We run disinfection rounds in clinics, schools and stations with our own machines and staff, and we pay for every repair. We need a mobile robot that drives a mapped route by itself at night and spreads disinfectant as a fog, fine enough to leave paper and screens dry. Staff fill it from a can where it stands, and must be able to change its battery from outside with hand tools.

It works indoors on smooth floors that are often wet from mopping, between 5 and 40 °C, with water-based chlorine and peroxide products. Two people lift it into a van. It needs a screen for staff and an emergency stop to ISO 13850.

It must use our existing charging stations: two sprung contacts, one above the other, 22.5 mm apart, their middle 124 mm above the floor, giving 42 V at 3 A; an infrared beacon shines at 197 mm.

We buy 1,000 a year. The maker is a mid-sized builder of service machines, with sheet-metal, machining, welding, coating and electronics work near at hand, and outside suppliers for castings, forgings, extrusions, plastics, rubber and printed parts.

| Need | Target or limit |
|---|---|
| Liquid carried | 16 L |
| Fog rate, set by hand | up to 3 L/h |
| Running time while fogging | 3 h |
| Recharge | within 10 h |
| Travel speed | 1 m/s |
| Emergency stop from 1 m/s | within 0.5 m |
| Circle swept when turning on the spot | 800 mm at most |
| Fog outlet above floor | 1.1 m at least |
| Overall height | 1.4 m at most |
| Filling height | 0.9 m at most |
| Mass, dry | 55 kg at most |
| Ramps, fully loaded | 1 in 20 |
| Door sills, taken on the move | 5 mm |
| Works cost | €2,800 |

## Design

**Fog that does not wet**

I start with the fog, because it sets the power. Heating is out: evaporating 3 kg/h takes 3 × 2.26 MJ / 3,600 s = 1.9 kW. A pressure nozzle needs little power, but a 50 µm drop falls at about 75 mm/s and wets the desk below it. A 5 µm drop falls at under 1 mm/s. I therefore choose a bought ultrasonic atomiser with six 1.7 MHz discs, which makes 3 L/h from 150 W. With fan, computer, screen and drive the robot draws about 220 W.

Three hours take 660 Wh, or 17.8 Ah at 37 V. Ten hours at the station's 3 A allow 30 Ah. A ten-series, eight-parallel pack of 20.8 Ah lies between them.

**Turning inside 800 mm**

Driven wheels at one end would free the middle of the base. With the axle 200 mm from the middle of a 540 × 360 mm base, though, the far corner swings at √(470² + 180²) = 503 mm, a circle of just over 1 m. I put both driven wheels at mid-length, with a swivel caster near each corner. The widest point is then the screen head, which overhangs the base: √(347² + 98²) = 361 mm, a 722 mm circle.

Six wheels on a real floor need springing. Full, the robot weighs 65 kg, or 638 N. Two springs of about 1 N/mm press each driven wheel down with 42 N apiece; with the wheel's own weight that makes about 120 N on each tyre. The casters carry the rest. More preload would give more grip, but it would take load off the casters, which stop the robot from pitching.

On a 1 in 20 ramp the wheels must supply 32 N for the slope, about 13 N for rolling and 32 N for 0.5 m/s² of acceleration. That is 77 N, or 3.2 N·m a wheel at 82.5 mm radius, and a grip of 0.32. A geared motor would do it, but its gears wear and the operator pays for them. I use direct-drive hub motors: 7 N·m rated, 18 peak, 200 rpm free against 116 rpm at 1 m/s. Stator and magnet ring are bought. The hub is die cast, since 2,000 a year repay a die, and a solid tyre is vulcanised on.

The wheel hangs 56 mm outboard of its guides, which could make a short slide bind. Each axle is clamped in a milled aluminium carriage on two hardened 12 mm rods, with two ball bushes on each rod at 38 mm centres. If both wheels ever carry the whole robot, 320 N × 56 / 38 / 2 = 236 N falls on each bush, against 410 N rated. The axle sees 320 N × 36 mm / 390 mm³ = 30 MPa where its flats begin. Travel is 15 mm down and 8 mm up, ending on rubber. The crest of a 1 in 20 ramp lifts the wheels by 200 × sin 1.43° = 5 mm.

**Sixteen litres over the electronics**

A tank in the base would lower the weight, but it would need a pump and compete with battery and wheels for room. I put the tank on top, under a filler at 757 mm, and let gravity feed a small basin through a float valve. The atomiser stands in the basin. An 80 mm fan blows the fog up a chimney through the tank, into a 70 mm pipe with a 45° outlet. The pipe is turned by hand and held by its O-ring. At an estimated 36 m³/h the fog moves at 3.4 m/s in the elbow's 61 mm bore.

Housing, basin and tank are injection-moulded polypropylene, which stands the disinfectants. Moulding gives chimney, screw wells and seal seat in one piece. The pipe is sawn PVC tube with a blow-moulded elbow.

The price of liquid on top is sealing. The steel deck under the fogger lies on a foam gasket, squeezed from 3.5 to 2.5 mm on a welded rim with gutters beside it. Overflow and spills leave through a pipe that passes right through the base and ends below it. The fogger's socket stands on a 40 mm riser, above any puddle, and its control board sits in a sealed box.

**Body and head**

A moulded body would look smoother, but a tool of that size costs tens of thousands of euros before the first part. The €2,800 aim decides for laser-cut, folded and welded 1.5 mm steel on a 4 mm floor plate. About 0.63 m² of sheet weighs 7.4 kg at that gauge; 3 mm throughout would add as much again and break the 55 kg limit.

The leading end has a slot 51 mm high, open on three sides, so the laser scanner sees about 265°. The other end carries power button, charging strips and beacon window, and backs onto the station. Brass strips sit at the contacts' pitch and stand 2.5 mm proud of the panel.

A frame of sawn stock tube with a folded top carries the head, with a 7 inch touch screen leaning back 27°. The head is a welded hood, open only below, on a gasketed tray. The stop button stands on its roof, on a yellow disc, with its top 1.07 m above the floor. In the end panel it would sit at 182 mm, and sunk 9 mm to be safe from knocks it would be pressed with fingers rather than the palm.

Each side panel has two recessed grips, 315 mm up. At 71 kg, the 55 kg limit with a full tank, each takes 697 N / 4 = 174 N, against 500 N rated. Even if all 697 N hung from the six M4 screws between shell and floor plate, each would take 116 N and load the shell's bottom flange with 116 N × 11 mm / 16 mm³ = 80 MPa, against a yield of at least 140 MPa.

**Wiring and stopping**

No cable shows outside, except the sonars' short leads below the floor plate. The head's leads climb the middle post. Each motor's lead leaves through its hollow axle and then takes two bends, which flex with the springs.

Except down ramps, the stop button makes the driver brake at 1.5 m/s², which takes 0.67 s and 0.33 m. Each of its two contacts also starts its own timer, and these cut drive power by separate switches 0.8 to 1.8 s later. With the casters evenly loaded and the centre of gravity at an estimated 0.51 m, a pair of them lifts at 199 N × 0.4 m / (65 kg × 0.51 m) = 2.4 m/s².

**Building and mending it**

Drive modules, casters, driver, power board and battery strap go on the floor plate. The shell, with its power button and scanner, is lowered over them. Shelf, deck, head, fogger and tank follow from above, and the grips are screwed on from outside. The battery goes in last, through a door in the leading end with four screws. Its plug faces the door, and the fuses are reached the same way once the pack is out. Two screws free the tank, once the drain hose is unclipped from its back. Hub motors come apart by screws, with standard sealed bearings.

**Check**

- 16 L: met; about 16.3 L below the filler neck.
- 3 L/h, set by a knob: the atomiser is rated for it; what reaches the outlet is to be tested, since some fog condenses on the way. That paper and screens stay dry is to be tested too.
- 3 h: 770 Wh / 220 W = 3.5 h when new, but brakes and low detector may take most of the 36 W to spare, and at 80 % of its capacity the pack lasts only 2.8 h. It needs cells of more capacity, about 26 Ah in all, which the station's 3 A fill in 8.7 h before the taper; to be tested with both, on an aged pack. At full rate that uses about 10 L, so the battery empties before the tank.
- Recharge: 20.8 Ah / 3 A = 6.9 h, which leaves 3.1 h for the final taper; met with the robot switched off. With computers and screen awake, about 30 W take 0.8 A of the current, which makes 9.5 h and leaves too little for the taper. The latching power button cannot switch them off by itself, so the control board must be able to; to be tested.
- 1 m/s: met by motor speed, 200 rpm against 116, but missed down ramps, where 0.35 m/s is the limit; the buyer must be asked about that.
- Stop within 0.5 m: 0.33 m on the level, at a grip of (98 − 13) / 240 = 0.35, to be tested on a wet floor. Going down the ramp it needs a grip of 0.48, which a wet floor may not give. The map therefore marks every ramp, and before the robot goes down one the control board limits its speed to 0.35 m/s and sets the driver's stop to 0.5 m/s². That needs (32 + 32 − 13) / 220 = 0.23 at the foot and takes 0.7 s, less than the 0.8 s after which drive power may be cut.
- ISO 13850: not met yet. The button is red, proud, wide enough for the palm and on the yellow that the standard asks for. There is only one, 0.52 m behind the leading end and within an arm's reach from there. But a stop must last, and without brakes the robot creeps on a slope.
- Turning circle: 722 mm of 800, met.
- Outlet: centre at 1.24 m, over 1.1, met. Height: 1.26 m of 1.4, met. Filling: 757 mm of 900, met.
- Dry mass: 49 kg with the grips, met; that leaves 6 kg for brakes and low detector.
- Lifting by two: 24.5 kg each dry, 32.5 kg full. ISO 11228-1 allows one person 25 kg at best, so the buyer must be asked about a lifting aid.
- Ramp: met for torque and travel. The grip is to be tested on a wet floor; at the ramp's foot the wheels hang 5 mm lower, press with 110 N each and need 0.35, or 0.20 without acceleration.
- Sills of 5 mm: within the travel; climbing to be tested. From rest against a sill, two casters need 127 N of push, a grip of 0.53, so it must arrive rolling.
- Charging station: heights met, with the strips' middle at 124 mm and the beacon window at 197 mm.
- Battery change from outside: met; the 230 × 72 mm pack passes a 236 × 78 mm opening.
- 5 to 40 °C: not shown; the heat in the base at 40 °C has to be worked out.
- Disinfectants: polypropylene stands them, but chlorine can pit the atomiser's stainless case, and fog can enter by the hatch's vents. The case is to be tested, and the boards need a coating.
- Works cost: not costed. Folded steel, stock tube and bought motor parts serve it; the brakes and above all the low detector strain it, and must be priced first.

Some weak spots stay open. There is no parking brake: without power the shorted motors only slow the robot, and it creeps on a slope, so it must not be parked there. An emergency stop can leave it there, so each driven wheel needs a spring-applied brake that closes without power and holds at least 32 N × 0.0825 m / 2 = 1.3 N·m. Room for it beside the hub and a supply that releases it have to be worked out. Brakes and low detector are not in the model below yet, and hold up its release. If the supply fails at speed, the wheels brake without a ramp and may skid; a power reserve that lets the driver slow them first has to be worked out. The scanner sees one plane, 237 mm up, so table edges and low objects must be kept off the mapped route. A person lying there may be missed too, so the leading end needs a low detector rated for protecting people and wired to the stop, at some cost; its place, its reach at 1 m/s and its price have to be worked out. Peak torque on top of the worst wheel load would put about 490 N on a lower bush, more than its 410 N rating. The driver must therefore cap the torque at 13 N·m, which makes about 400 N; this is to be tested. The tank's handle is for the tank alone. Taken under its floor plate the robot is easily dropped, so two people lift it by the four grips. When it is full, its centre of gravity lies about 0.2 m above them, so each person must use both hands.

design.py (build123d, millimetres) builds the pieces and their assembly, and ends with product, the parts list, where each made piece names the folder of its shop programs. Its other words: bodies: what moves as one, the first standing still; joins: how the copies of a body hold; joints: a tree, each at 0 in the pose drawn; stops: copies that meet at the end of a range; rolls: how it runs on the floor; springs: their two ends; cables: drawn only; order: each copy with the way it comes from, and how far; show: about six seconds of the product at work; along: threaded on before the wire is fixed; carries: the load of its use; yearly: how many are made in a year; spec: the ratings, loads, sizes and flows of such a product; drives: what moves each axis; tools: tool points with their payload. Part 1 of 5:

FILE: design.py
"""Ultrasonic fogging disinfection robot: sheet-steel base on two sprung hub motors, frame with display head, 16 L fogger."""

import math
from functools import cache

from build123d import *


UP, DOWN = (0, 0, 1), (0, 0, -1)
LEFT, RIGHT, PANEL_END, SLOT_END = (-1, 0, 0), (1, 0, 0), (0, -1, 0), (0, 1, 0)
BOTH = (-1, 1)
STANDING = (Align.CENTER, Align.CENTER, Align.MIN)
HANGING = (Align.CENTER, Align.CENTER, Align.MAX)


def sin(degrees):
    return math.sin(math.radians(degrees))


def cos(degrees):
    return math.cos(math.radians(degrees))


def tan(degrees):
    return math.tan(math.radians(degrees))


def grid(xs, ys):
    return [(x, y) for x in xs for y in ys]


def four(x, y, centre=(0, 0)):
    return [(centre[0] + a * x, centre[1] + b * y) for a in BOTH for b in BOTH]


def circle(radius, angles, centre=(0, 0)):
    return [(centre[0] + radius * cos(a), centre[1] + radius * sin(a)) for a in angles]


# Screws by thread: clearance hole, tap drill, and the hole of a self-clinching nut.
CLEAR = {2.5: 2.7, 3: 3.4, 4: 4.5, 5: 5.5, 6: 6.6, 12: 12.5}
COARSE = {3: 3.6, 4: 4.8, 5: 5.8, 6: 7}  # ISO 273 coarse, where a screw meets a welded or folded piece
CORE = {3: 2.5, 4: 3.3, 5: 4.2, 6: 5}
CLINCH_HOLE = {3: 4.2, 4: 5.4, 5: 6.4, 6: 8.7}
STANDOFF_HOLE = 4.2
RIVET_NUT_HOLE, RIVET_NUT_SINK = {4: 6, 5: 7}, 0.5
PILOT, BOSS_D, BOSS_H, BOSS_FLOOR = 2.3, 7, 9.5, 2.5  # for 2.9 screws in plastic
FAN_PILOT, FAN_PILOT_DEEP = 2.8, 12.5  # for 3.5 screws
STUD_HOLE = 6  # clears the flange of an M4 weld stud

# Base. The pieces of its welded shell share one origin: on the floor, under the middle of the footprint.
HALF_W, HALF_L = 180, 270
SKIN, SHEET, PLATE, FLOOR_T = 1.5, 2, 3, 4  # sheet gauges
INNER_W = HALF_W - SKIN
BEND, BEVEL = 2 * SKIN, 0.5  # outside radius of folds; chamfer of machined edges
BASE_LOW, BASE_TOP, DECK_TOP = 105, 360, 389
SLOT_Y, SLOT_LOW, SLOT_TOP = 30, 209, 260
DECK_FRONT, DECK_END, DECK_FOOT = -216, 168, 182
SIDE_HOLE, SIDE_HOLE_D = (-87, 366), 10
LIFT_Y, LIFT_Z, LIFT_W, LIFT_H, LIFT_DEEP, LIFT_FLANGE, LIFT_SCREWS = 130, 315, 120, 46, 38, 3, [(-68, 0), (68, 0)]  # two lifting grips in each side panel
SILL_W, SILL_EAR = 10, 21  # bottom flange of the side panels
SILL_X, SILL_YS = 168, (-140, 140, 250)
RIM_Y, RIM_L, RIM_TOP, RIM_BAND = -24, 378, 384.5, 15  # the welded rim under the deck: two ledges and two cross sills
LEDGE_W, GUTTER_W, GUTTER_H = 40.5, 10.5, 12
DECK_GASKET_X, DECK_GASKET_W, DECK_GASKET_T = 164, 10, 3.5
DECK_SCREW_X, DECK_SCREW_PITCH, DECK_STANDOFF_HOLE = 146, 115, 7.1
DECK_SCREWS = grid((-DECK_SCREW_X, DECK_SCREW_X), [RIM_Y + k * DECK_SCREW_PITCH for k in (-1, 0, 1)])
FLOOR_LOW = BASE_LOW - FLOOR_T
FLOOR_HALF_W, FLOOR_FRONT, FLOOR_REAR = 176, -267, HALF_L - SKIN
NOTCH_X, NOTCH_Y = 62, -245  # lets the sonars pass as the shell is lowered
TONGUE_XS, TONGUE_LOW, TONGUE_GAP = (34, 56), 70, 0.5  # back the sonar tab against a kick
DOOR_W, DOOR_H, DOOR_SCREWS, SEAM = 262, 85, grid((-125, 125), (11, 67)), 0.8  # battery door in the slot end

# Front panel, as (x, height).
TAB_W, TAB_LOW = 120, 67
HATCH_Z, HATCH_W, HATCH_H = 302, 190, 86
HATCH_SCREWS = four(90, 38)
VENT_D, VENT_PITCH, VENT_COLUMNS, VENT_ROWS, VENT_Z = 3.2, 5.2, 34, 5, 279
WINDOW_Z, WINDOW_W, WINDOW_H = 197, 62, 43
DOCK_STUDS, DOCK_SPACER = [(0, -33), (0, 33)], 20
BAFFLE_L, BAFFLE_H, BAFFLE_T, BAFFLE_PEGS, PEG_HOLE = 40, 18.5, 2, [(0, -14), (0, 14)], 3
SOCKET_AT, BUTTON_AT = (76, 188), (111, 188)
STRIP_Z, STRIP_PITCH, STRIP_L, STRIP_W, STRIP_T = 124, 22.5, 80, 12, 3
STRIP_SCREWS, STRIP_SINK = [(-33.5, 0), (33.5, 0)], 6.8
SLEEVE_D, SLEEVE_HOLE, STRIP_WASHER_T = 5, 5.2, 0.5  # brass sleeves carry the screws' force and the current through the holder
SURROUND_L, SURROUND_W, SURROUND_H, STRIP_SUNK = 88, 18, 3, 2
HOLDER_L, HOLDER_W, HOLDER_T, HOLDER_STUDS = 118, 43, 2, [(-52, 0), (52, 0)]
EYES = [(-15, 85), (15, 85)]

# Frame and head.
FRAME_DEEP, FRAME_TOP, FRAME_R = 30, 925, 30
FRAME_Y = -HALF_L + FRAME_DEEP / 2
FRAME_H, FRAME_CORE = FRAME_TOP - BASE_TOP, FRAME_DEEP - 2 * SKIN
POST_W, MIDDLE_POST_W, RAIL_H, TOP_RAIL_H, BOX_TUBE_R = 40, 30, 20, 40, 2  # stock tube 40 x 30, 30 x 30 and 30 x 20
POST_L, RAIL_L = FRAME_H - TOP_RAIL_H, HALF_W - POST_W - MIDDLE_POST_W / 2
POST_X, RAIL_X = HALF_W - POST_W / 2, (MIDDLE_POST_W + RAIL_L) / 2
GUARD_W, GUARD_T = 28, 8
RAIL_SCREWS, HEAD_SCREW_XS = [(-44, 0), (44, 0)], (-72, -30, 30, 72)
FOOT_SCREW_XS = [s * RAIL_X + x for s in BOTH for x, _ in RAIL_SCREWS]
POST_WAY_AT, POST_WAY_D = (0, 1), 20  # passes an Ethernet plug
GUSSET_LOW, GUSSET_L, GUSSET_H, GUSSET_TOE, GUSSET_TIP = 366, 105, 95, 26, 34
GUSSET_POST_SCREWS, GUSSET_SIDE_SCREWS = [(-252, 382), (-252, 444)], [(-207, 382), (-172, 382)]
HEAD_HALF_W, HEAD_H, HEAD_FRONT, HEAD_REAR = 98, 107, -92, 90  # from the frame's middle plane
FACE_LEAN, BACK_LEAN = 27, 19
GLASS_W, GLASS_H, GLASS_T, GLASS_S = 186, 110, 1.6, 60  # GLASS_S: its middle, up the face
LCD_W, LCD_H, LCD_T = 165, 100, 5.5  # 7 inch panel
HEAD_BEND, HEAD_LOW = 3, 0.5  # inside radius at brow and nape; the shell's rim stands clear of the frame
HEAD_SILL_SCREWS, HEAD_SILL_Z, HEAD_OPENING, HEAD_OPENING_CORNER = four(80, 69), 4, (173, 153), 27
HEAD_GASKET_W, TRAY_PLAY = 8, 0.5
TUBE_Y, TUBE_D, TUBE_H = 10, 60, 51
TUBE_BORE, TUBE_BEVEL, TUBE_THREAD, PANE_D, PANE_T = 48, 0.8, 8, 54, 2
TUBE_SCREWS = circle(27, (90, 210, 330))
CAMERA_SCREWS = [(-11, 0), (11, 0)]
LAMP_AT = (62, 20)
STOP_AT, STOP_HOLE, STOP_DISC_D, STOP_DISC_T = (-64, 8), 22.3, 60, 0.5  # the stop button and its yellow disc, on the roof
ANDROID_AT, ANDROID_HOLES, ANDROID_LIFT, DISPLAY_SOCKET = (0, -41), four(50, 23), 10, (-30, -14)
ANTENNA_AT = (-55, 60)  # across and up the back

# Running gear. A drive module is built about the robot's middle, on the +x side; the other is turned half round.
WHEEL_D, WHEEL_W, WHEEL_X = 165, 46, 142
AXLE_Z = WHEEL_D / 2
CASTER_X, CASTER_Y, CASTER_D, CASTER_W, CASTER_TRAIL = 146, 200, 64, 25, 20
BOX_LOW, BOX_HALF_L, BOX_IN, BOX_SPLIT, BOX_OUT = 52, 95, 0.5, 106, 176
FLANGE_END, BRIDGE_IN, BRIDGE_Z = 122, 64, 195
BOX_SCREWS, GUARD_SCREWS = grid((74, 96), (-110, 110)), grid((122, 156), (-109, 109))
GUARD_FLANGE_END, ARCH_IN, ARCH_OUT, ARCH_HALF_L, ARCH_TOP, ARCH_T = 117, 61, 169, 100, 205.5, 1
ROD_X, ROD_Y, ROD_D, ROD_BEVEL, ROD_THREAD = 86, 45, 11.99, 0.5, 16  # hardened shaft 12 h6
ROD_SEAT, ROD_SPIGOT_D, ROD_SPIGOT_L, ROD_WASHER_T = 9, 8.97, 2.5, 1.6  # spigots in reamed holes set the rods' pitch
ROD_L = BRIDGE_Z - BOX_LOW - PLATE
DROOP, BUMP = 15, 8  # suspension travel
CARRIAGE_W, CARRIAGE_H, TOWER_END, WING_END, WING_H, SADDLE_END, SADDLE_H = 40, 75, 60, 75, 14, 28, 26
BUSH_BORE, BUSH_D, BUSH_L, SPRING_SEAT_T = 12, 21, 30, 2.5  # linear ball bush LM12UU, a slip fit in its H7 bore
BUSH_SPACER_D, BUSH_SPACER_BORE, BUSH_SPACER_L = 20, 16, 8  # each bore holds a circlip, a bush, a spacer, a bush and a circlip
CIRCLIP_T, CIRCLIP_GROOVE_D, CIRCLIP_GROOVE_W = 1, 22, 1.1  # DIN 472 21 x 1
BUSH_SUNK = (CARRIAGE_H - BUSH_SPACER_L) / 2 - BUSH_L
AXLE_D, AXLE_FLATS, AXLE_SLOT, CLAMP_GAP, CLAMP_L, CLAMP_T = 16.9, 14, 17, 0.5, 50, 8
CLAMP_SCREWS, CLAMP_THREAD = four(10, 16), 14
CARRIAGE_Z = AXLE_Z - AXLE_FLATS / 2 + CLAMP_GAP
SPRING_D, SPRING_WIRE, SPRING_COILS, SPRING_FREE = 21, 1.6, 9, 83  # 42 N each: 120 N on a wheel, 90 at full droop; the casters carry half of the empty robot
SPRING_Z = CARRIAGE_Z + CARRIAGE_H + SPRING_SEAT_T
SPRING_FITTED = BRIDGE_Z - SPRING_Z
REBOUND_T = CARRIAGE_Z - DROOP - BOX_LOW - PLATE
PAD_T, PAD_Y = FLOOR_LOW - CARRIAGE_Z - WING_H - BUMP, 69

# Hub motor, along its axis from the wheel's middle plane, outboard positive
RIM_D, RIM_IN, RIM_OUT, RING_SEAT, RING_D, RING_SHOULDER = 130, -21, 22, 11, 118, 115.6
HUB_FLOOR, HUB_FACE, HUB_NOSE, HUB_DRAFT = 16, 19.5, 23, 1
OUTER_BEARING, INNER_BEARING = (15, 32, 9), (17, 35, 10)  # 6002 and 6003
SHAFT_PLAY, BORE_GRIP = 0.01, 0.02  # the turning outer rings are tight (N7), the inner rings slide on the fixed axle (g6)
OUTER_BEARING_Z, HUB_BOSS_D, HUB_RELIEF_D = 10, 42, 24
COVER_T, SPIGOT_L, SPIGOT_D, SPIGOT_BORE, COVER_BOSS_D, COVER_END, COVER_LIP_D = 5, 6, 117.95, 110, 46, -33, 26
COVER_BEVEL, RIM_BEVEL, END_PLAY = 1, 0.3, 0.2
SEAL_Z, SEAL_GROOVE_W, SEAL_GROOVE_D = -18, 2, 115.6
COVER_SCREWS, COVER_THREAD = circle(62, range(0, 360, 60)), 9
CODE_RING_D, CODE_RING_SUNK = 68, 0.5
STATOR_D, STATOR_W, STATOR_SEAT_D, COLLAR_D, STATOR_SHOULDER = 105, 22, 20, 22, -9
AXLE_END, FLATS_END, AXLE_BORE, AXLE_BORE_END, LEAD_HOLE_Z, LEAD_HOLE_D = -79, -36, 8, -11, -15, 6
KEY_W, KEY_L, KEY_DEEP = 6, 14, 3.5  # DIN 6885
HALL_PLUG, HUB_LEAD_D = (0, 41), 2
HALL_Z, HALL_T, HALL_R, HALL_SPAN, HALL_HOLES = -14.5, 1, (27, 54), 130, circle(32, (45, 135))
SLOTS, MAGNETS = 27, 30
SLOT_ANGLE, TOOTH_ANGLE = 90, 90 + 180 / SLOTS
LATCH_ANGLES = [SLOT_ANGLE + 3 * k * 360 / SLOTS for k in (-1, 0, 1)]  # three slots apart: 240 electrical degrees
LATCH_R, LATCH_Z, LATCH_W, LATCH_H, LATCH_T, LATCH_PITCH, LATCH_HOLE = 51.5, -8, 4.1, 3, 1.5, 1.27, 0.75  # TO-92 flat, its face 0.85 from the magnets

# What the base holds
BATTERY_W, BATTERY_L, BATTERY_H, BATTERY_Y = 230, 120, 72, 184.5  # 24 of crush room lie between it and the door
BATTERY_SOCKET, XT60_W, XT60_T, XT60_DEEP = (-75, 50), 15.8, 8.2, 7
BUFFER_X, BUFFER_DEEP, BUFFER_H, BUFFER_T = 103, 25, 50, 12
STRAP_L, STRAP_GAP, BATTERY_PAD_T, STRAP_SCREWS, STRAP_STOP_XS = 100, 2.7, 3, four(127, 35), (70, 108)
DRIVER_Y, DRIVER_HOLES = -176, four(70, 30)
MOTOR_HOLES, SONAR_HOLES = [(-24, -85), (24, -85)], [(x, -232) for x, _ in EYES]  # their plugs pass before the slit grommets go in
PCB_T = 1.6
POWER_Y, POWER_W, POWER_L, POWER_LIFT, POWER_HOLES = 18, 90, 196, 12, grid((-40, 40), (-93, 0, 93))
SHELF_Z, SHELF_HALF_W, SHELF_FRONT, SHELF_REAR = 240, 135, -208, 20
SHELF_POSTS = [(-120, -175), (120, -175), (-53, 10), (53, 10)]
SHELF_POST_D, SHELF_POST_L, SHELF_POST_THREAD = 10, SHELF_Z - BASE_LOW, 11
SHELF_HOLES = [(-55, -150), (-20, -170), (68, -185), (52, -88), (94, -88)]
COMPUTER_AT, COMPUTER_HOLES = (-60, -60), four(37.5, 37.5)  # VESA 75
ROUTER_AT, ROUTER_HOLES = (70, -135), [(-30, 0), (30, 0)]
CONTROL_AT, CONTROL_W, CONTROL_L, CONTROL_LIFT, CONTROL_HOLES = (70, -35), 100, 70, 8, four(45, 30)
SPEAKER_HOLES, SPEAKER_CUT = four(16.5, 16.5), 37
LIDAR_Y, LIDAR_HOLES = 195, circle(28, (90, 210, 330))
DOCK_W, DOCK_L = 56, 80

# Plugs on the boards, from each board's middle
POWER_PLUGS = {"battery": (-11, 68), "drive": (-22, -9), "fogger": (-29, 64), "dock": (24, 28), "socket": (36, 28), "stop": (-24, -88), "button": (14, 68),
               "computer": (37, -62), "head": (37, -72), "router": (37, -82), "control": (-4, -88), "sense": (16, -88), "halt": (-36, -79)}
CONTROL_PLUGS = {"power": (-27, -29), "driver": (-11, -29), "dock": (2, -29), "left sonar": (16, -29), "right sonar": (30, -29), "computer": (-24, 29), "sense": (-4, 29)}
FOG_PLUGS = {"supply": (-34, 0), "atomiser": (-18, 22), "fan": (0, 24), "level": (12, 24), "knob": (26, 24)}

# Fogger. Its pieces are built about its upright axis, at their height above the floor.
FOG_Y, FOG_W, FOG_L, FOG_R = -42, 356, 382, 30
FOG_CORE = (FOG_W / 2 - FOG_R, FOG_L / 2 - FOG_R)  # centres of the corner radii
PLINTH_T, PLINTH_W, PLINTH_L, PLINTH_BAND = 8, 312, 338, 20
HOUSING_LOW, SEAM_Z, SEAM_GAP, TANK_TOP = DECK_TOP + PLINTH_T, 532, 2, 755
FOOT_CURVE_H, FOOT_CURVE_IN = 36, 23
CHAMFER_Z, CHAMFER_IN = 735, 19
DRAFT = 0.6  # of the deep mouldings
WALL, TANK_WALL, SKIRT_T, SEAM_DEEP = 3, 4, 2.5, 0.8
GUIDE_RIB_H, GUIDE_RIB_PLAY, GUIDE_RIB_LEAD = 16, 0.8, 6  # ribs in the housing's corners lead the tank's skirt onto the rim
WELLS, WELL_LOW, WELL_BORE, WELL_MOUTH, WELL_WALL = grid((-100, 100), [-82]), 538, 18, 22.2, 2.5  # two screws hold the tank; turned round, it stands high on the basin
WELL_SCREW_HOLE, WELL_PLUG_D, INSERT_D, INSERT_L = 7, 20, 6, 10
GRIP_XS, GRIP_DEEP = (15, 95), 14  # finger ledges opposite the handle
FLOOR_PLAY = 0.6  # round the tank's floor, which overlaps its ledge by 0.9
FOG_FEET, DAM_H = four(115, 130), 12
CONNECTOR_AT, CONNECTOR_D, CONNECTOR_WAY = (-120, 20), 21, 34
RISER_D, RISER_H, RISER_SPIGOT_D, RISER_THREAD, CONNECTOR_PITCH = 28, 40, 24, 15, 1  # the socket stands on a riser, with the plug's ring 22 above the housing's dam
RISER_BORE = CONNECTOR_D - CONNECTOR_PITCH
SPOUT_AT, SPOUT_BORE, SPOUT_LOW = (-91, -113), 12, 390.5  # spills and overflow leave by a pipe through the base
DOWNPIPE_AT, DOWNPIPE_D, DOWNPIPE_WALL, DOWNPIPE_HOLE, DOWNPIPE_LOW, DOWNPIPE_L = (SPOUT_AT[0], SPOUT_AT[1] + FOG_Y), 20, 1.5, 25, 95, 300
TANK_FLOOR_Z, RIB_H = 595, 10  # leaves 16 L under the filler neck
POCKET_W, POCKET_LOW, POCKET_BACK, POCKET_R = 256, 697, -166, 8
VISOR_LOW, VISOR_R = 738, 16
COVER_W, COVER_FRONT, COVER_REAR, TOP_T = 256, -138, 167, 2
TOP_SCREWS = grid((-119, 119), (-50, 0, 50)) + grid((-43, 0, 43), (159,))
HANDLE_SCREWS = grid((-105, -35, 35, 105), (-150,))
FILLER_Y, FILLER_D, FILLER_L, CAP_D, CAP_L = 112, 62, 22, 69, 16
GAUGE_X, GAUGE_ZS, GAUGE_HOLE = 90, (612, 722), 10.2
CHIMNEY_D, SEAL_SEAT_D, SEAL_SEAT_H, FLANGE_D = 65.9, 70.6, 3.8, 134  # the O-ring is squeezed 12 % and fitted with silicone grease
CONE_D, CONE_RIM, CONE_TOP_D, CONE_TOP = 122, 765, 76, 798
PIPE_D, PIPE_WALL, PIPE_LOW, PIPE_TOP = 70, 2, 756, 1141
ELBOW_RISE, ELBOW_R, ELBOW_ANGLE, ELBOW_D, ELBOW_SPIGOT = 40, 48, 45, 66, 25
NOZZLE_D, NOZZLE_L, NOZZLE_SPIGOT = 72, 30, 14

# Inside the fogger
BASIN_W, BASIN_L, BASIN_Y, BASIN_LOW, BASIN_TOP, BASIN_WALL = 180, 230, 55, 448, 548, 2.5
BASIN_FEET, LID_SCREWS = four(72, 93, (0, BASIN_Y)), grid((-99, 99), (-40, BASIN_Y, 150))
LID_GAP, LID_T, GUIDE_TOP, GASKET_T, CHIMNEY_SEAL_T = 2, 2, 588, 3, 10
LID_Z = BASIN_TOP + LID_GAP
ATOMISER_EARS = [(-78, 0), (78, 0)]
FAN_AT, FAN_HOLES, FAN_W, FAN_T, FAN_BORE, GUARD_WIRE = (-40, 118), four(35.75, 35.75), 80, 25, 77, 1.6
VALVE_AT, LEVEL_AT, ATOMISER_LEAD = (48, 122), (20, 68), (-66, 62)
VALVE_BOSS_H, TANK_VALVE_D, FLOAT_VALVE_D, FLOAT_BORE, FLOAT_TRAVEL, POPPET_LIFT = 12, 24, 27, 4.5, 5, 5  # the float valve passes 1.3 L/min at most
OVERFLOW_AT, OVERFLOW_TOP, OVERFLOW_BORE = (62, 68), 536, 13  # takes that with 5 of head, 9 below the lid
DRAIN_AT, DRAIN_HOLE, SUMP_DEEP, KNOB_AT = (0, BASIN_LOW), 12.2, 12, (-115, 495)
DRAIN_BORE, DRAIN_OUT, TAIL_L = 6, 29, 20  # the tail points straight back, 5 below the basin's bed
HOSE_D, HOSE_BORE, HOSE_BEND, HOSE_KNEE, HOSE_BACK_Z, HOSE_TOP = 12, 8, 30, 85, 545, 673  # parked in a loop; unclipped, it falls all the way and hangs over the base's end
HOLDER_Z, HOLDER_HOLE, HOLDER_OUT = 578, 5, 12
AIR_HOLES, AIR_HOLE_D = grid(range(45, 136, 15), range(467, 513, 15)), 10  # with the fan, 36 m3/h leave the nozzle at 3.4 m/s
FOG_BOARD_AT, FOG_BOARD_W, FOG_BOARD_L, FOG_BOARD_HOLES = (0, -115), 90, 60, four(40, 25)
CASE_W, CASE_L, CASE_H, CASE_WALL, CASE_LIFT, CASE_EARS, CASE_SCREWS = 120, 90, 58, 2.5, 9, four(66, 35), four(54, 39)  # the fog board's sealed box
GLAND_D, GLAND_HOLE, GLAND_THREAD_L, GLAND_RING_T, GLAND_FLATS, GLAND_H, GLAND_BORE, GLAND_SEAL_D = 16, 16.2, 9, 1, 19, 23, 10.8, 13.2  # cable gland M16 x 1.5
GLAND_Z, GLAND_WAYS = 44, {"supply": (-1, 0), "atomiser": (1, -18), "lead": (1, 12)}  # in the box's end walls: which end, and how far across
SUPPLY_LEAD_D, ATOMISER_LEAD_D, THIN_LEAD_D, THIN_LEADS = 7, 5, 3, circle(2.6, (90, 210, 330))  # the leads of fan, level switch and knob share a seal with three holes
DRIP_Z = 422  # every lead dips to here before it rises to its gland
STABILISER_AT, STABILISER_EARS, STABILISER_H = (128, 20), [(0, -57), (0, 57)], 25


def outline(*corners):
    """A closed outline through corners (u, v), or (u, v, radius) where the corner is rounded."""
    with BuildSketch() as sketch:
        Polygon(*[corner[:2] for corner in corners], align=None)
        for corner in corners:
            if len(corner) > 2:
                fillet(sketch.vertices().sort_by_distance((*corner[:2], 0))[0], corner[2])
    return sketch.sketch


def strip(points, thickness, radius=None):
    """Section of folded sheet. The points are the corners of one face; the metal lies to their left. radius: inside the bends."""
    radius = radius or thickness
    points = [Vector(*p) for p in points]
    ways = [(b - a).normalized() for a, b in zip(points, points[1:])]
    near, far = [], []
    for point, before, after in zip(points, [ways[0], *ways], [*ways, ways[-1]]):
        mean, turn = (before + after) / (1 + before.dot(after)), before.cross(after).Z
        other = point + Vector(-mean.Y, mean.X) * thickness
        radii = [(), ()] if abs(turn) < 1e-6 else [(radius + thickness,), (radius,)][:: 1 if turn > 0 else -1]
        near.append((point.X, point.Y, *radii[0]))
        far.append((other.X, other.Y, *radii[1]))
    return outline(*near, *reversed(far))


def level(z):
    return Plane.XY.offset(z)


def across(x):
    """Sketch plane (y, z) at x; it extrudes toward +x."""
    return Plane.YZ.offset(x)


def facing(y):
    """Sketch plane (x, z) at y; it extrudes toward -y."""
    return Plane.XZ.offset(-y)


def holes(plane, spots, diameter, depth):
    """Drills the piece in hand from plane, against its normal."""
    with Locations(plane), Locations(*spots):
        Cylinder(diameter / 2, depth, align=HANGING, mode=Mode.SUBTRACT)


def tapped(plane, spots, thread, depth):
    """Blind threads, drawn at the major diameter, with the tap drill's run-out."""
    holes(plane, spots, thread, depth)
    holes(plane, spots, CORE[thread], depth + thread / 2 + 1)


def block(xs, ys, zs, mode=Mode.ADD):
    with Locations((sum(xs) / 2, sum(ys) / 2, sum(zs) / 2)):
        Box(abs(xs[1] - xs[0]), abs(ys[1] - ys[0]), abs(zs[1] - zs[0]), mode=mode)


def pins(spots, low, high, d_low, d_high=None, mode=Mode.ADD):
    """Upright cylinders, or cones where they have draft."""
    with Locations(*[(x, y, low) for x, y in spots]):
        if d_high is None:
            Cylinder(d_low / 2, high - low, align=STANDING, mode=mode)
        else:
            Cone(d_low / 2, d_high / 2, high - low, align=STANDING, mode=mode)


def cones(spots, low, high, d_low, d_high=None):
    """The same as a solid of its own."""
    with BuildPart() as part:
        pins(spots, low, high, d_low, d_high)
    return part.part


def turned(*corners):
    """A solid of revolution about z from its half section (radius, z)."""
    with BuildPart() as part:
        revolve(Plane.XZ * outline(*corners), Axis.Z)
    return part.part


def rounded_body(core, *corners):
    """A box with round corners whose side has the half section (radius, z), measured from the corners' centres at +-core."""
    section, (x, y) = outline(*corners), core
    with BuildPart() as part:
        block((-x, x), (-y, y), (corners[0][1], corners[-1][1]))
        for k, (cx, cy) in enumerate(((x, y), (-x, y), (-x, -y), (x, -y))):
            face = Pos(cx, cy) * Rot(0, 0, 90 * k) * (Plane.XZ * section)
            revolve(face, Axis((cx, cy, 0), UP), 90)
            extrude(face, amount=2 * (x if k % 2 else y), dir=(sin(90 * k), -cos(90 * k), 0))
    return part.part


MIDDLE = [(0, 0)]
LEDGE_HOLES = [(x - INNER_W, y - RIM_Y) for x, y in DECK_SCREWS if x > 0]


# ---------------------------------------------------------------- base


@cache
def make_floor_plate():
    with BuildPart() as plate:
        with BuildSketch(level(FLOOR_LOW)):
            with Locations((0, (FLOOR_FRONT + FLOOR_REAR) / 2)):
                RectangleRounded(2 * FLOOR_HALF_W, FLOOR_REAR - FLOOR_FRONT, 8)
            add(outline((-NOTCH_X, -HALF_L), (NOTCH_X, -HALF_L), (NOTCH_X, NOTCH_Y, 2), (-NOTCH_X, NOTCH_Y, 2)), mode=Mode.SUBTRACT)
            wheel, tower, outer = AXLE_Z + 5.5, TOWER_END + 2, ARCH_OUT - ARCH_T
            half = [(BRIDGE_IN, tower, 2), (BOX_SPLIT + 2, tower, 2), (BOX_SPLIT + 2, wheel, 4), (outer, wheel, 6)]
            with PolarLocations(0, 2):  # openings for wheel and carriage
                add(outline(*half, *[(x, -y, r) for x, y, r in reversed(half)]), mode=Mode.SUBTRACT)
        extrude(amount=FLOOR_T)
        tip = SKIN + TONGUE_GAP - HALF_L
        tongue = extrude(across(TONGUE_XS[0]) * strip([(NOTCH_Y, BASE_LOW), (tip, BASE_LOW), (tip, TONGUE_LOW)], FLOOR_T), amount=TONGUE_XS[1] - TONGUE_XS[0])
        mirror(tongue, Plane.YZ)
        top = level(BASE_LOW)
        holes(top, four(CASTER_X, CASTER_Y), CLEAR[12], FLOOR_T)
        holes(top, [(s * x, y) for s in BOTH for x, y in BOX_SCREWS], COARSE[6], FLOOR_T)
        holes(top, grid((-SILL_X, SILL_X), SILL_YS), COARSE[4], FLOOR_T)
        holes(top, SHELF_POSTS, CLEAR[4], FLOOR_T)
        holes(top, MOTOR_HOLES, 20, FLOOR_T)
        holes(top, SONAR_HOLES, 16, FLOOR_T)
        holes(top, [DOWNPIPE_AT], DOWNPIPE_HOLE, FLOOR_T)
        holes(top, [(x, y + POWER_Y) for x, y in POWER_HOLES], STANDOFF_HOLE, FLOOR_T)
        holes(top, [(s * x, y) for s in BOTH for x, y in GUARD_SCREWS], COARSE[4], FLOOR_T)
        holes(top, [(x, y + BATTERY_Y) for x, y in STRAP_SCREWS] + [(x, y + DRIVER_Y) for x, y in DRIVER_HOLES], 4, FLOOR_T)  # M4
    return plate.part


@cache
def make_front_panel():
    flat, lid_end = HALF_W - BEND, RIM_Y - RIM_L / 2
    with BuildPart() as panel:
        extrude(level(BASE_LOW) * strip([(-HALF_W, DECK_FRONT), (-HALF_W, -HALF_L), (HALF_W, -HALF_L), (HALF_W, DECK_FRONT)], SKIN), amount=BASE_TOP - BEND - BASE_LOW)
        extrude(across(-flat) * strip([(lid_end, BASE_TOP), (-HALF_L, BASE_TOP), (-HALF_L, BASE_TOP - 10)], SKIN), amount=2 * flat)
        block((-INNER_W + 0.4, INNER_W - 0.4), (-HALF_L + BEND + SKIN, lid_end), (BASE_TOP - SKIN, BASE_TOP))
        for s in BOTH:
            block((s * INNER_W, s * HALF_W), (-HALF_L + BEND + SKIN, DECK_FRONT), (BASE_TOP - BEND, BASE_TOP))
        inside = facing(-HALF_L + SKIN)
        extrude(inside * outline((-TAB_W / 2, BASE_LOW), (-TAB_W / 2, TAB_LOW, 2), (TAB_W / 2, TAB_LOW, 2), (TAB_W / 2, BASE_LOW)), amount=SKIN)
        with BuildSketch(inside):
            with Locations((0, HATCH_Z)):
                RectangleRounded(HATCH_W + 2 * SEAM, HATCH_H + 2 * SEAM, 2 + SEAM)
            with Locations((0, WINDOW_Z)):
                RectangleRounded(WINDOW_W, WINDOW_H, 1)
            with Locations((0, STRIP_Z)), GridLocations(0, STRIP_PITCH, 1, 2):
                SlotOverall(SURROUND_L + 0.6, SURROUND_W + 0.6)
        extrude(amount=SKIN, mode=Mode.SUBTRACT)
        face = facing(-HALF_L)
        holes(face, [SOCKET_AT], 12.2, SKIN)
        holes(face, [BUTTON_AT], 22.2, SKIN)
        holes(face, EYES, 16.2, SKIN)
        holes(level(BASE_TOP), grid(FOOT_SCREW_XS, [FRAME_Y]), COARSE[5], SKIN)
        holes(level(BASE_TOP).shift_origin((0, FRAME_Y, BASE_TOP)), [POST_WAY_AT], POST_WAY_D, SKIN)
    return panel.part


@cache
def make_right_panel():
    wall_low = BASE_LOW + BEND
    with BuildPart() as panel:
        extrude(across(INNER_W) * outline(
            (DECK_FRONT, wall_low), (HALF_L, wall_low), (HALF_L, SLOT_LOW, BEND), (SLOT_Y, SLOT_LOW, SKIN), (SLOT_Y, SLOT_TOP), (HALF_L, SLOT_TOP, BEND),
            (HALF_L, BASE_TOP, BEND), (DECK_FOOT, BASE_TOP), (DECK_END, DECK_TOP, 2 * SHEET), (DECK_FRONT, DECK_TOP, 2)), amount=SKIN)
        extrude(facing(HALF_L) * strip([(HALF_W - SILL_W, BASE_LOW), (HALF_W, BASE_LOW), (HALF_W, wall_low + 5)], SKIN), amount=HALF_L - DECK_FRONT)
        edge, tip = HALF_W - SILL_W, HALF_W - SILL_EAR
        for y in SILL_YS:
            extrude(level(BASE_LOW) * outline((edge, y - 12), (edge, y + 12), (tip, y + 12, 4), (tip, y - 12, 4)), amount=SKIN)
        holes(level(BASE_LOW + SKIN), grid([SILL_X], SILL_YS), CLINCH_HOLE[4], SKIN)
        holes(across(HALF_W), [SIDE_HOLE], SIDE_HOLE_D, SKIN)
        holes(across(HALF_W), GUSSET_SIDE_SCREWS, CLINCH_HOLE[4], SKIN)
        with BuildSketch(across(INNER_W)), Locations((-LIFT_Y, LIFT_Z), (LIFT_Y, LIFT_Z)):
            RectangleRounded(LIFT_W, LIFT_H, 5)
        extrude(amount=SKIN, mode=Mode.SUBTRACT)
        holes(across(HALF_W), [(s * LIFT_Y + x, LIFT_Z) for s in BOTH for x, _ in LIFT_SCREWS], CLINCH_HOLE[4], SKIN)
    return panel.part


@cache
def make_left_panel():
    with BuildPart() as panel:
        add(mirror(make_right_panel(), Plane.YZ, mode=Mode.PRIVATE))
    return panel.part


@cache
def make_slot_floor():
    with BuildPart() as nose:
        extrude(across(-INNER_W) * strip([(HALF_L, BASE_LOW), (HALF_L, SLOT_LOW), (SLOT_Y, SLOT_LOW), (SLOT_Y, SLOT_TOP)], SKIN), amount=2 * INNER_W)
        for s in BOTH:  # clears the side panels' sills
            block((s * (HALF_W - SILL_W - 0.5), s * HALF_W), (HALF_L - BEND, HALF_L), (BASE_LOW, BASE_LOW + BEND), Mode.SUBTRACT)
        holes(level(SLOT_LOW), [(x, y + LIDAR_Y) for x, y in LIDAR_HOLES], CLEAR[3], SKIN)
        holes(level(SLOT_LOW), [(0, LIDAR_Y)], 14, SKIN)
        x, top = DOOR_W / 2 + SEAM, BASE_LOW + DOOR_H + SEAM
        extrude(facing(HALF_L) * outline((-x, BASE_LOW), (x, BASE_LOW), (x, top, 2 + SEAM), (-x, top, 2 + SEAM)), amount=SKIN, mode=Mode.SUBTRACT)
    return nose.part


@cache
def make_slot_roof():
    with BuildPart() as nose:
        extrude(across(-INNER_W) * strip([(SLOT_Y - 6, SLOT_TOP), (HALF_L, SLOT_TOP), (HALF_L, BASE_TOP), (RIM_Y + RIM_L / 2, BASE_TOP)], SKIN), amount=2 * INNER_W)
    return nose.part


@cache
def make_ledge():
    """Origin: on the side panel, level with the rim. What runs in beside the deck falls in its gutter and leaves at the ends, outside the cross sills."""
    with BuildPart() as ledge:
        extrude(facing(RIM_L / 2) * strip([(0, -GUTTER_H), (-GUTTER_W, -GUTTER_H), (-GUTTER_W, 0), (-LEDGE_W, 0)], SKIN), amount=RIM_L)
        holes(level(0), LEDGE_HOLES, DECK_STANDOFF_HOLE, SKIN)
    return ledge.part


@cache
def make_cross_sill():
    """Origin: the middle of its top outer edge. It closes the rim at one end, under both ledges."""
    low, gutter, web, flange = BASE_TOP - SKIN - RIM_TOP, -GUTTER_H - SKIN, INNER_W - GUTTER_W - SKIN, INNER_W - LEDGE_W
    half = [(INNER_W, low), (INNER_W, gutter), (web, gutter, BEND), (web, -SKIN, SKIN), (flange + SKIN, -SKIN), (flange + SKIN, -BEND - SKIN), (flange, -BEND - SKIN)]
    with BuildPart() as sill:
        extrude(facing(0) * outline(*half, *[(-x, *rest) for x, *rest in reversed(half)]), amount=SKIN)
        extrude(across(-flange) * strip([(0, low), (0, 0), (-RIM_BAND, 0)], SKIN), amount=2 * flange)
    return sill.part


@cache
def make_deck_gasket():
    length = RIM_L - 2 * BEND
    with BuildPart() as gasket:
        with BuildSketch():
            RectangleRounded(2 * DECK_GASKET_X, length, DECK_GASKET_W + 4)
            RectangleRounded(2 * (DECK_GASKET_X - DECK_GASKET_W), length - 2 * DECK_GASKET_W, 4, mode=Mode.SUBTRACT)
        extrude(amount=DECK_GASKET_T)  # closed-cell foam, squeezed to 2.5 where the deck meets its standoffs
    return gasket.part


@cache
def make_deck():
    half = INNER_W - 0.4
    with BuildPart() as deck:
        toe = (DECK_FOOT - 0.7, BASE_TOP + 1.4)
        extrude(across(-half) * strip([toe, (DECK_END, DECK_TOP), (DECK_FRONT, DECK_TOP), (DECK_FRONT, BASE_TOP + 0.5)], SHEET), amount=2 * half)
        holes(level(DECK_TOP), DECK_SCREWS, COARSE[4], SHEET)
        top = level(DECK_TOP).shift_origin((0, FOG_Y, DECK_TOP))
        holes(top, FOG_FEET, CLINCH_HOLE[5], SHEET)
        holes(top, [CONNECTOR_AT], RISER_SPIGOT_D + 0.2, SHEET)
        holes(top, [SPOUT_AT], DOWNPIPE_HOLE, SHEET)
    return deck.part


@cache
def make_socket_riser():
    """Origin: on the deck. The socket screws into its top, M21 x 1, and seals on its face."""
    bore, thread, spigot, outer = RISER_BORE / 2, CONNECTOR_D / 2, RISER_SPIGOT_D / 2, RISER_D / 2
    return turned((bore + BEVEL, -SHEET), (spigot - BEVEL, -SHEET), (spigot, BEVEL - SHEET), (spigot, 0), (outer, 0), (outer, RISER_H - BEVEL), (outer - BEVEL, RISER_H), (thread + BEVEL, RISER_H),
                  (thread, RISER_H - BEVEL), (thread, RISER_H - RISER_THREAD), (bore, RISER_H - RISER_THREAD), (bore, BEVEL - SHEET))


@cache
def make_hatch():
    with BuildPart() as hatch:
        with BuildSketch():
            RectangleRounded(HATCH_W, HATCH_H, 2)
            with Locations((0, VENT_Z - HATCH_Z)), GridLocations(VENT_PITCH, VENT_PITCH, VENT_COLUMNS, VENT_ROWS):
                Circle(VENT_D / 2, mode=Mode.SUBTRACT)
        extrude(amount=SKIN)
        holes(level(SKIN), HATCH_SCREWS, COARSE[3], SKIN)
    return hatch.part


@cache
def make_hatch_frame():
    with BuildPart() as frame:
        with BuildSketch():
            RectangleRounded(HATCH_W + 28, HATCH_H + 20, 4)
        extrude(amount=SKIN)
        with BuildSketch() as opening:
            Rectangle(HATCH_W - 12, HATCH_H - 14)
            chamfer(opening.vertices(), 6)
        extrude(amount=SKIN, mode=Mode.SUBTRACT)
        holes(level(SKIN), HATCH_SCREWS, CLINCH_HOLE[3], SKIN)
    return frame.part


@cache
def make_battery_door():
    """Origin: on the floor plate's rear edge, on which it bears in a bump. Behind it lie the pack's plug, and behind the pack the fuses."""
    with BuildPart() as door:
        with BuildSketch(), Locations((0, -FLOOR_T)):
            RectangleRounded(DOOR_W, DOOR_H + FLOOR_T, 2, align=(Align.CENTER, Align.MIN))
        extrude(amount=PLATE)
        holes(level(PLATE), DOOR_SCREWS, COARSE[3], PLATE)
    return door.part


@cache
def make_door_frame():
    outer, top, inner, lintel = DOOR_W / 2 + 14, DOOR_H + 13, BATTERY_W / 2 + 3, BATTERY_H + 6
    with BuildPart() as frame:
        extrude(outline((-outer, 0), (-inner, 0), (-inner, lintel, 4), (inner, lintel, 4), (inner, 0), (outer, 0), (outer, top, 4), (-outer, top, 4)), amount=PLATE, dir=UP)
        holes(level(PLATE), DOOR_SCREWS, CLINCH_HOLE[3], PLATE)
    return frame.part


@cache
def make_dock_window():
    with BuildPart() as pane:
        with BuildSketch():
            RectangleRounded(WINDOW_W + 10, WINDOW_H + 10, 3)
        extrude(amount=PANE_T)
    return pane.part


@cache
def make_dock_baffle():
    """Stands between the two receivers: both see a beam within 12 degrees of the axis, and only one beyond."""
    with BuildPart() as baffle:
        with BuildSketch(across(-BAFFLE_T / 2)):
            Rectangle(BAFFLE_L, BAFFLE_H, align=(Align.CENTER, Align.MIN))
            with Locations(*[(y, 0) for _, y in BAFFLE_PEGS]):
                Rectangle(BAFFLE_T, 2 * (PCB_T + 1))
        extrude(amount=BAFFLE_T)
    return baffle.part


@cache
def make_contact_holder():
    """Origin: on the back of the panel; the surrounds stand out through it."""
    rows = (-STRIP_PITCH / 2, STRIP_PITCH / 2)
    with BuildPart() as holder:
        with BuildSketch():
            RectangleRounded(HOLDER_L, HOLDER_W, 8)
        extrude(amount=-HOLDER_T)
        with BuildSketch():
            with GridLocations(0, STRIP_PITCH, 1, 2):
                SlotOverall(SURROUND_L, SURROUND_W)
        extrude(amount=SURROUND_H)
        with BuildSketch(level(SURROUND_H)):
            with GridLocations(0, STRIP_PITCH, 1, 2):
                SlotOverall(STRIP_L + 0.4, STRIP_W + 0.4)
        extrude(amount=-STRIP_SUNK, mode=Mode.SUBTRACT)
        holes(level(SURROUND_H), grid([x for x, _ in STRIP_SCREWS], rows), SLEEVE_HOLE, SURROUND_H + HOLDER_T)
        holes(level(0), HOLDER_STUDS, STUD_HOLE, HOLDER_T)
    return holder.part


@cache
def make_charging_strip():
    with BuildPart() as contact:
        with BuildSketch():
            SlotOverall(STRIP_L, STRIP_W)
        extrude(amount=STRIP_T)
        with Locations(*[(x, y, STRIP_T) for x, y in STRIP_SCREWS]):
            CounterSinkHole(CLEAR[3] / 2, STRIP_SINK / 2, counter_sink_angle=90)
    return contact.part


@cache
def make_battery_strap():
    """Origin: on the floor plate, under the battery's middle."""
    side, top, foot, stop = BATTERY_W / 2 + STRAP_GAP, BATTERY_H + STRAP_GAP, STRAP_SCREWS[-1][0] + 6.5, BATTERY_L / 2 + 0.2
    with BuildPart() as strap:
        extrude(facing(STRAP_L / 2) * strip([(-foot, 0), (-side, 0), (-side, top), (side, top), (side, 0), (foot, 0)], SKIN), amount=STRAP_L)
        tab = extrude(across(STRAP_STOP_XS[0]) * strip([(-stop, top - 16), (-stop, top), (0, top)], SKIN), amount=STRAP_STOP_XS[1] - STRAP_STOP_XS[0])
        mirror(tab, Plane.YZ)  # end stops; a hand passes between them to the fuses
        holes(level(SKIN), STRAP_SCREWS, COARSE[4], SKIN)
    return strap.part


@cache
def make_battery_pad():
    with BuildPart() as pad:
        with BuildSketch():
            RectangleRounded(STRAP_L - 10, 25, 5)
        extrude(amount=-BATTERY_PAD_T)  # squeezed by a tenth, so that one hand slides the pack
    return pad.part


@cache
def make_door_buffer():
    """Origin: on the door's inner face. It presses the pack on its end stops."""
    with BuildPart() as buffer:
        extrude(across(-BUFFER_T / 2) * outline((-BUFFER_H / 2, 0), (-BUFFER_H / 2, -BUFFER_DEEP, 5), (BUFFER_H / 2, -BUFFER_DEEP, 5), (BUFFER_H / 2, 0)), amount=BUFFER_T)
    return buffer.part


@cache
def make_shelf():
    """Origin: on its underside, over the robot's middle."""
    speaker_z = VENT_Z - SHELF_Z
    with BuildPart() as shelf:
        extrude(facing(SHELF_REAR) * strip([(-SHELF_HALF_W, 14), (-SHELF_HALF_W, 0), (SHELF_HALF_W, 0), (SHELF_HALF_W, 14)], SKIN), amount=SHELF_REAR - SHELF_FRONT - 6)
        extrude(across(-28) * strip([(SHELF_FRONT, speaker_z + 25), (SHELF_FRONT, 0), (SHELF_FRONT + 10, 0)], SKIN), amount=56)  # carries the loudspeaker
        top, wall = level(SKIN), facing(SHELF_FRONT)
        holes(top, SHELF_POSTS + [(COMPUTER_AT[0] + x, COMPUTER_AT[1] + y) for x, y in COMPUTER_HOLES], CLEAR[4], SKIN)
        holes(top, [(ROUTER_AT[0] + x, ROUTER_AT[1] + y) for x, y in ROUTER_HOLES], CLEAR[3], SKIN)
        holes(top, [(CONTROL_AT[0] + x, CONTROL_AT[1] + y) for x, y in CONTROL_HOLES], STANDOFF_HOLE, SKIN)
        holes(top, SHELF_HOLES, 20, SKIN)
        holes(top, [DOWNPIPE_AT], DOWNPIPE_HOLE, SKIN)
        holes(wall, [(0, speaker_z)], SPEAKER_CUT, SKIN)
        holes(wall, [(x, speaker_z + z) for x, z in SPEAKER_HOLES], CLINCH_HOLE[3], SKIN)
    return shelf.part


@cache
def make_shelf_post():
    with BuildPart() as post:
        Cylinder(SHELF_POST_D / 2, SHELF_POST_L, align=STANDING)
        chamfer(post.edges().filter_by(GeomType.CIRCLE), BEVEL)
        for end in (level(SHELF_POST_L), Plane(origin=(0, 0, 0), z_dir=DOWN)):
            tapped(end, MIDDLE, 4, SHELF_POST_THREAD)
    return post.part


def bare_board(width, length, spots, hole=3.2):
    with BuildPart() as board:
        with BuildSketch():
            RectangleRounded(width, length, 3)
        extrude(amount=PCB_T)
        holes(level(PCB_T), spots, hole, PCB_T)
    return board.part


@cache
def make_power_board():
    return bare_board(POWER_W, POWER_L, POWER_HOLES)


@cache
def make_control_board():
    return bare_board(CONTROL_W, CONTROL_L, CONTROL_HOLES)


@cache
def make_fog_board():
    return bare_board(FOG_BOARD_W, FOG_BOARD_L, FOG_BOARD_HOLES)


@cache
def make_dock_board():
    with BuildPart() as board:
        add(bare_board(DOCK_W, DOCK_L, DOCK_STUDS, 4.3))
        holes(level(PCB_T), BAFFLE_PEGS, PEG_HOLE, PCB_T)
    return board.part

# ---------------------------------------------------------------- suspension


@cache
def make_wheel_carrier():
    under = FLOOR_LOW - PLATE
    with BuildPart() as carrier:
        extrude(across(BOX_IN) * strip([(-FLANGE_END, under), (-BOX_HALF_L, under), (-BOX_HALF_L, BOX_LOW), (BOX_HALF_L, BOX_LOW), (BOX_HALF_L, under), (FLANGE_END, under)], PLATE), amount=BOX_SPLIT - BOX_IN)
        holes(level(FLOOR_LOW), BOX_SCREWS, COARSE[6], PLATE)
        holes(level(BOX_LOW + PLATE), grid([ROD_X], (-ROD_Y, ROD_Y)), ROD_SEAT, PLATE)
        x, y = ROD_X - CARRIAGE_W / 2 - 1, CLAMP_L / 2 + 2
        extrude(level(BOX_LOW) * outline((x, -y, 4), (BOX_SPLIT, -y), (BOX_SPLIT, y), (x, y, 4)), amount=PLATE, mode=Mode.SUBTRACT)  # the axle clamp dips into it
    return carrier.part


@cache
def make_wheel_guard():
    start, top = BOX_SPLIT + 0.5, FLOOR_LOW - BEND
    with BuildPart() as guard:
        extrude(level(BOX_LOW) * strip([(start, -BOX_HALF_L), (BOX_OUT, -BOX_HALF_L), (BOX_OUT, BOX_HALF_L), (start, BOX_HALF_L)], SKIN), amount=top - BOX_LOW)
        block((BOX_OUT - SKIN, BOX_OUT), (-BOX_HALF_L + 2 * BEND, BOX_HALF_L - 2 * BEND), (top, FLOOR_LOW))
        flange = extrude(across(start) * strip([(BOX_HALF_L, top - 5), (BOX_HALF_L, FLOOR_LOW - SKIN), (GUARD_FLANGE_END, FLOOR_LOW - SKIN)], SKIN), amount=BOX_OUT - 2 * BEND - start)
        mirror(flange, Plane.XZ)
        holes(level(FLOOR_LOW), GUARD_SCREWS, COARSE[4], SKIN)
    return guard.part


@cache
def make_wheel_arch():
    """A hood over tyre, carriage and bridge, which keeps the floor's wet out of the base."""
    bend, inside, step = 2 * ARCH_T, ARCH_HALF_L - ARCH_T, BOX_SPLIT + 1
    with BuildPart() as arch:
        extrude(facing(inside - ARCH_T) * strip([(ARCH_OUT, BASE_LOW), (ARCH_OUT, ARCH_TOP), (ARCH_IN, ARCH_TOP), (ARCH_IN, BASE_LOW)], ARCH_T), amount=2 * (inside - ARCH_T))
        start, end = ARCH_IN + bend, ARCH_OUT - bend
        wall = extrude(across(start) * strip([(ARCH_HALF_L, BASE_LOW + PLATE + 0.5), (ARCH_HALF_L, ARCH_TOP), (0, ARCH_TOP)], ARCH_T), amount=end - start)  # steps over the bridge's foot
        foot = extrude(across(step) * strip([(inside, BASE_LOW + 10), (inside, BASE_LOW), (GUARD_FLANGE_END, BASE_LOW)], ARCH_T), amount=end - step)
        mirror([wall, foot], Plane.XZ)
        holes(level(BASE_LOW + ARCH_T), GUARD_SCREWS, CLINCH_HOLE[4], ARCH_T)
    return arch.part


@cache
def make_spring_bridge():
    leg = BOX_HALF_L - PLATE
    with BuildPart() as bridge:
        extrude(across(BRIDGE_IN) * strip([(-FLANGE_END, BASE_LOW), (-leg, BASE_LOW), (-leg, BRIDGE_Z), (leg, BRIDGE_Z), (leg, BASE_LOW), (FLANGE_END, BASE_LOW)], PLATE), amount=BOX_SPLIT - BRIDGE_IN)
        holes(level(BASE_LOW + PLATE), BOX_SCREWS, CLINCH_HOLE[6], PLATE)
        holes(level(BRIDGE_Z + PLATE), grid([ROD_X], (-ROD_Y, ROD_Y)), ROD_SEAT, PLATE)
    return bridge.part


@cache
def make_guide_rod():
    """Origin: on its lower shoulder."""
    with BuildPart() as rod:
        Cylinder(ROD_D / 2, ROD_L, align=STANDING)
        chamfer(rod.edges().filter_by(GeomType.CIRCLE), ROD_BEVEL)
        pins(MIDDLE, -ROD_SPIGOT_L, ROD_L + ROD_SPIGOT_L, ROD_SPIGOT_D)
        ends = rod.edges().filter_by(GeomType.CIRCLE).sort_by(Axis.Z)
        chamfer([ends[0], ends[-1]], ROD_BEVEL)
        for end in (level(ROD_L + ROD_SPIGOT_L), Plane(origin=(0, 0, -ROD_SPIGOT_L), z_dir=DOWN)):
            tapped(end, MIDDLE, 6, ROD_THREAD)
    return rod.part


@cache
def make_carriage():
    """Origin: the middle of its underside."""
    half = [(WING_END, 0), (WING_END, WING_H), (TOWER_END, WING_H), (TOWER_END, CARRIAGE_H), (SADDLE_END, CARRIAGE_H), (SADDLE_END, SADDLE_H)]
    with BuildPart() as carriage:
        extrude(across(-CARRIAGE_W / 2) * outline(*half, *[(-y, z) for y, z in reversed(half)]), amount=CARRIAGE_W)
        block((-CARRIAGE_W, CARRIAGE_W), (-AXLE_SLOT / 2, AXLE_SLOT / 2), (0, AXLE_FLATS - CLAMP_GAP), Mode.SUBTRACT)
        holes(level(CARRIAGE_H), grid([0], (-ROD_Y, ROD_Y)), BUSH_D, CARRIAGE_H)
        chamfer(carriage.edges().filter_by(GeomType.CIRCLE), BEVEL)
        for z in (BUSH_SUNK - CIRCLIP_GROOVE_W, CARRIAGE_H - BUSH_SUNK):
            pins(grid([0], (-ROD_Y, ROD_Y)), z, z + CIRCLIP_GROOVE_W, CIRCLIP_GROOVE_D, mode=Mode.SUBTRACT)
        tapped(Plane(origin=(0, 0, 0), z_dir=DOWN), CLAMP_SCREWS, 5, CLAMP_THREAD)
    return carriage.part


@cache
def make_bush_spacer():
    with BuildPart() as spacer:
        Cylinder(BUSH_SPACER_D / 2, BUSH_SPACER_L, align=STANDING)
        Hole(BUSH_SPACER_BORE / 2)
    return spacer.part


@cache
def make_axle_clamp():
    with BuildPart() as clamp:
        with BuildSketch():
            RectangleRounded(CARRIAGE_W - 2, CLAMP_L, 4)
        extrude(amount=-CLAMP_T)
        holes(level(0), CLAMP_SCREWS, CLEAR[5], CLAMP_T)
    return clamp.part


@cache
def make_wheel_spring():
    with BuildPart() as spring:
        Cylinder(SPRING_D / 2, SPRING_FITTED, align=STANDING)
        Hole(SPRING_D / 2 - SPRING_WIRE)
    return spring.part


@cache
def make_rebound_ring():
    with BuildPart() as ring:
        Cylinder(16.5, REBOUND_T, align=STANDING)
        Hole(BUSH_BORE / 2 + 0.1)
    return ring.part


@cache
def make_bump_pad():
    with BuildPart() as pad:
        with BuildSketch():
            RectangleRounded(CARRIAGE_W - 4, 12, 2)
        extrude(amount=-PAD_T)
    return pad.part


# ---------------------------------------------------------------- hub motor

AXLE_TIP = OUTER_BEARING_Z + OUTER_BEARING[2]
COVER_LIP_Z = RIM_IN - INNER_BEARING[2] - END_PLAY  # the inner bearing stands on it, and floats by the end play
OUTER_SEAT_D, INNER_SEAT_D = OUTER_BEARING[1] - BORE_GRIP, INNER_BEARING[1] - BORE_GRIP
# The axle's ground seats: diameter, from, to.
AXLE_SEATS = [(OUTER_BEARING[0] - SHAFT_PLAY, OUTER_BEARING_Z, AXLE_TIP), (STATOR_SEAT_D, STATOR_SHOULDER, OUTER_BEARING_Z), (INNER_BEARING[0] - SHAFT_PLAY, COVER_END, RIM_IN)]
RIM_TOP_R = RIM_D / 2 - (RIM_OUT - RIM_IN) * tan(HUB_DRAFT)
HUB_OUTSIDE = [(RIM_D / 2, RIM_IN), (RIM_TOP_R, RIM_OUT), (60, RIM_OUT, 1), (58, HUB_FACE, 1), (23, HUB_FACE, 2), (20, HUB_NOSE, 2), (0, HUB_NOSE)]
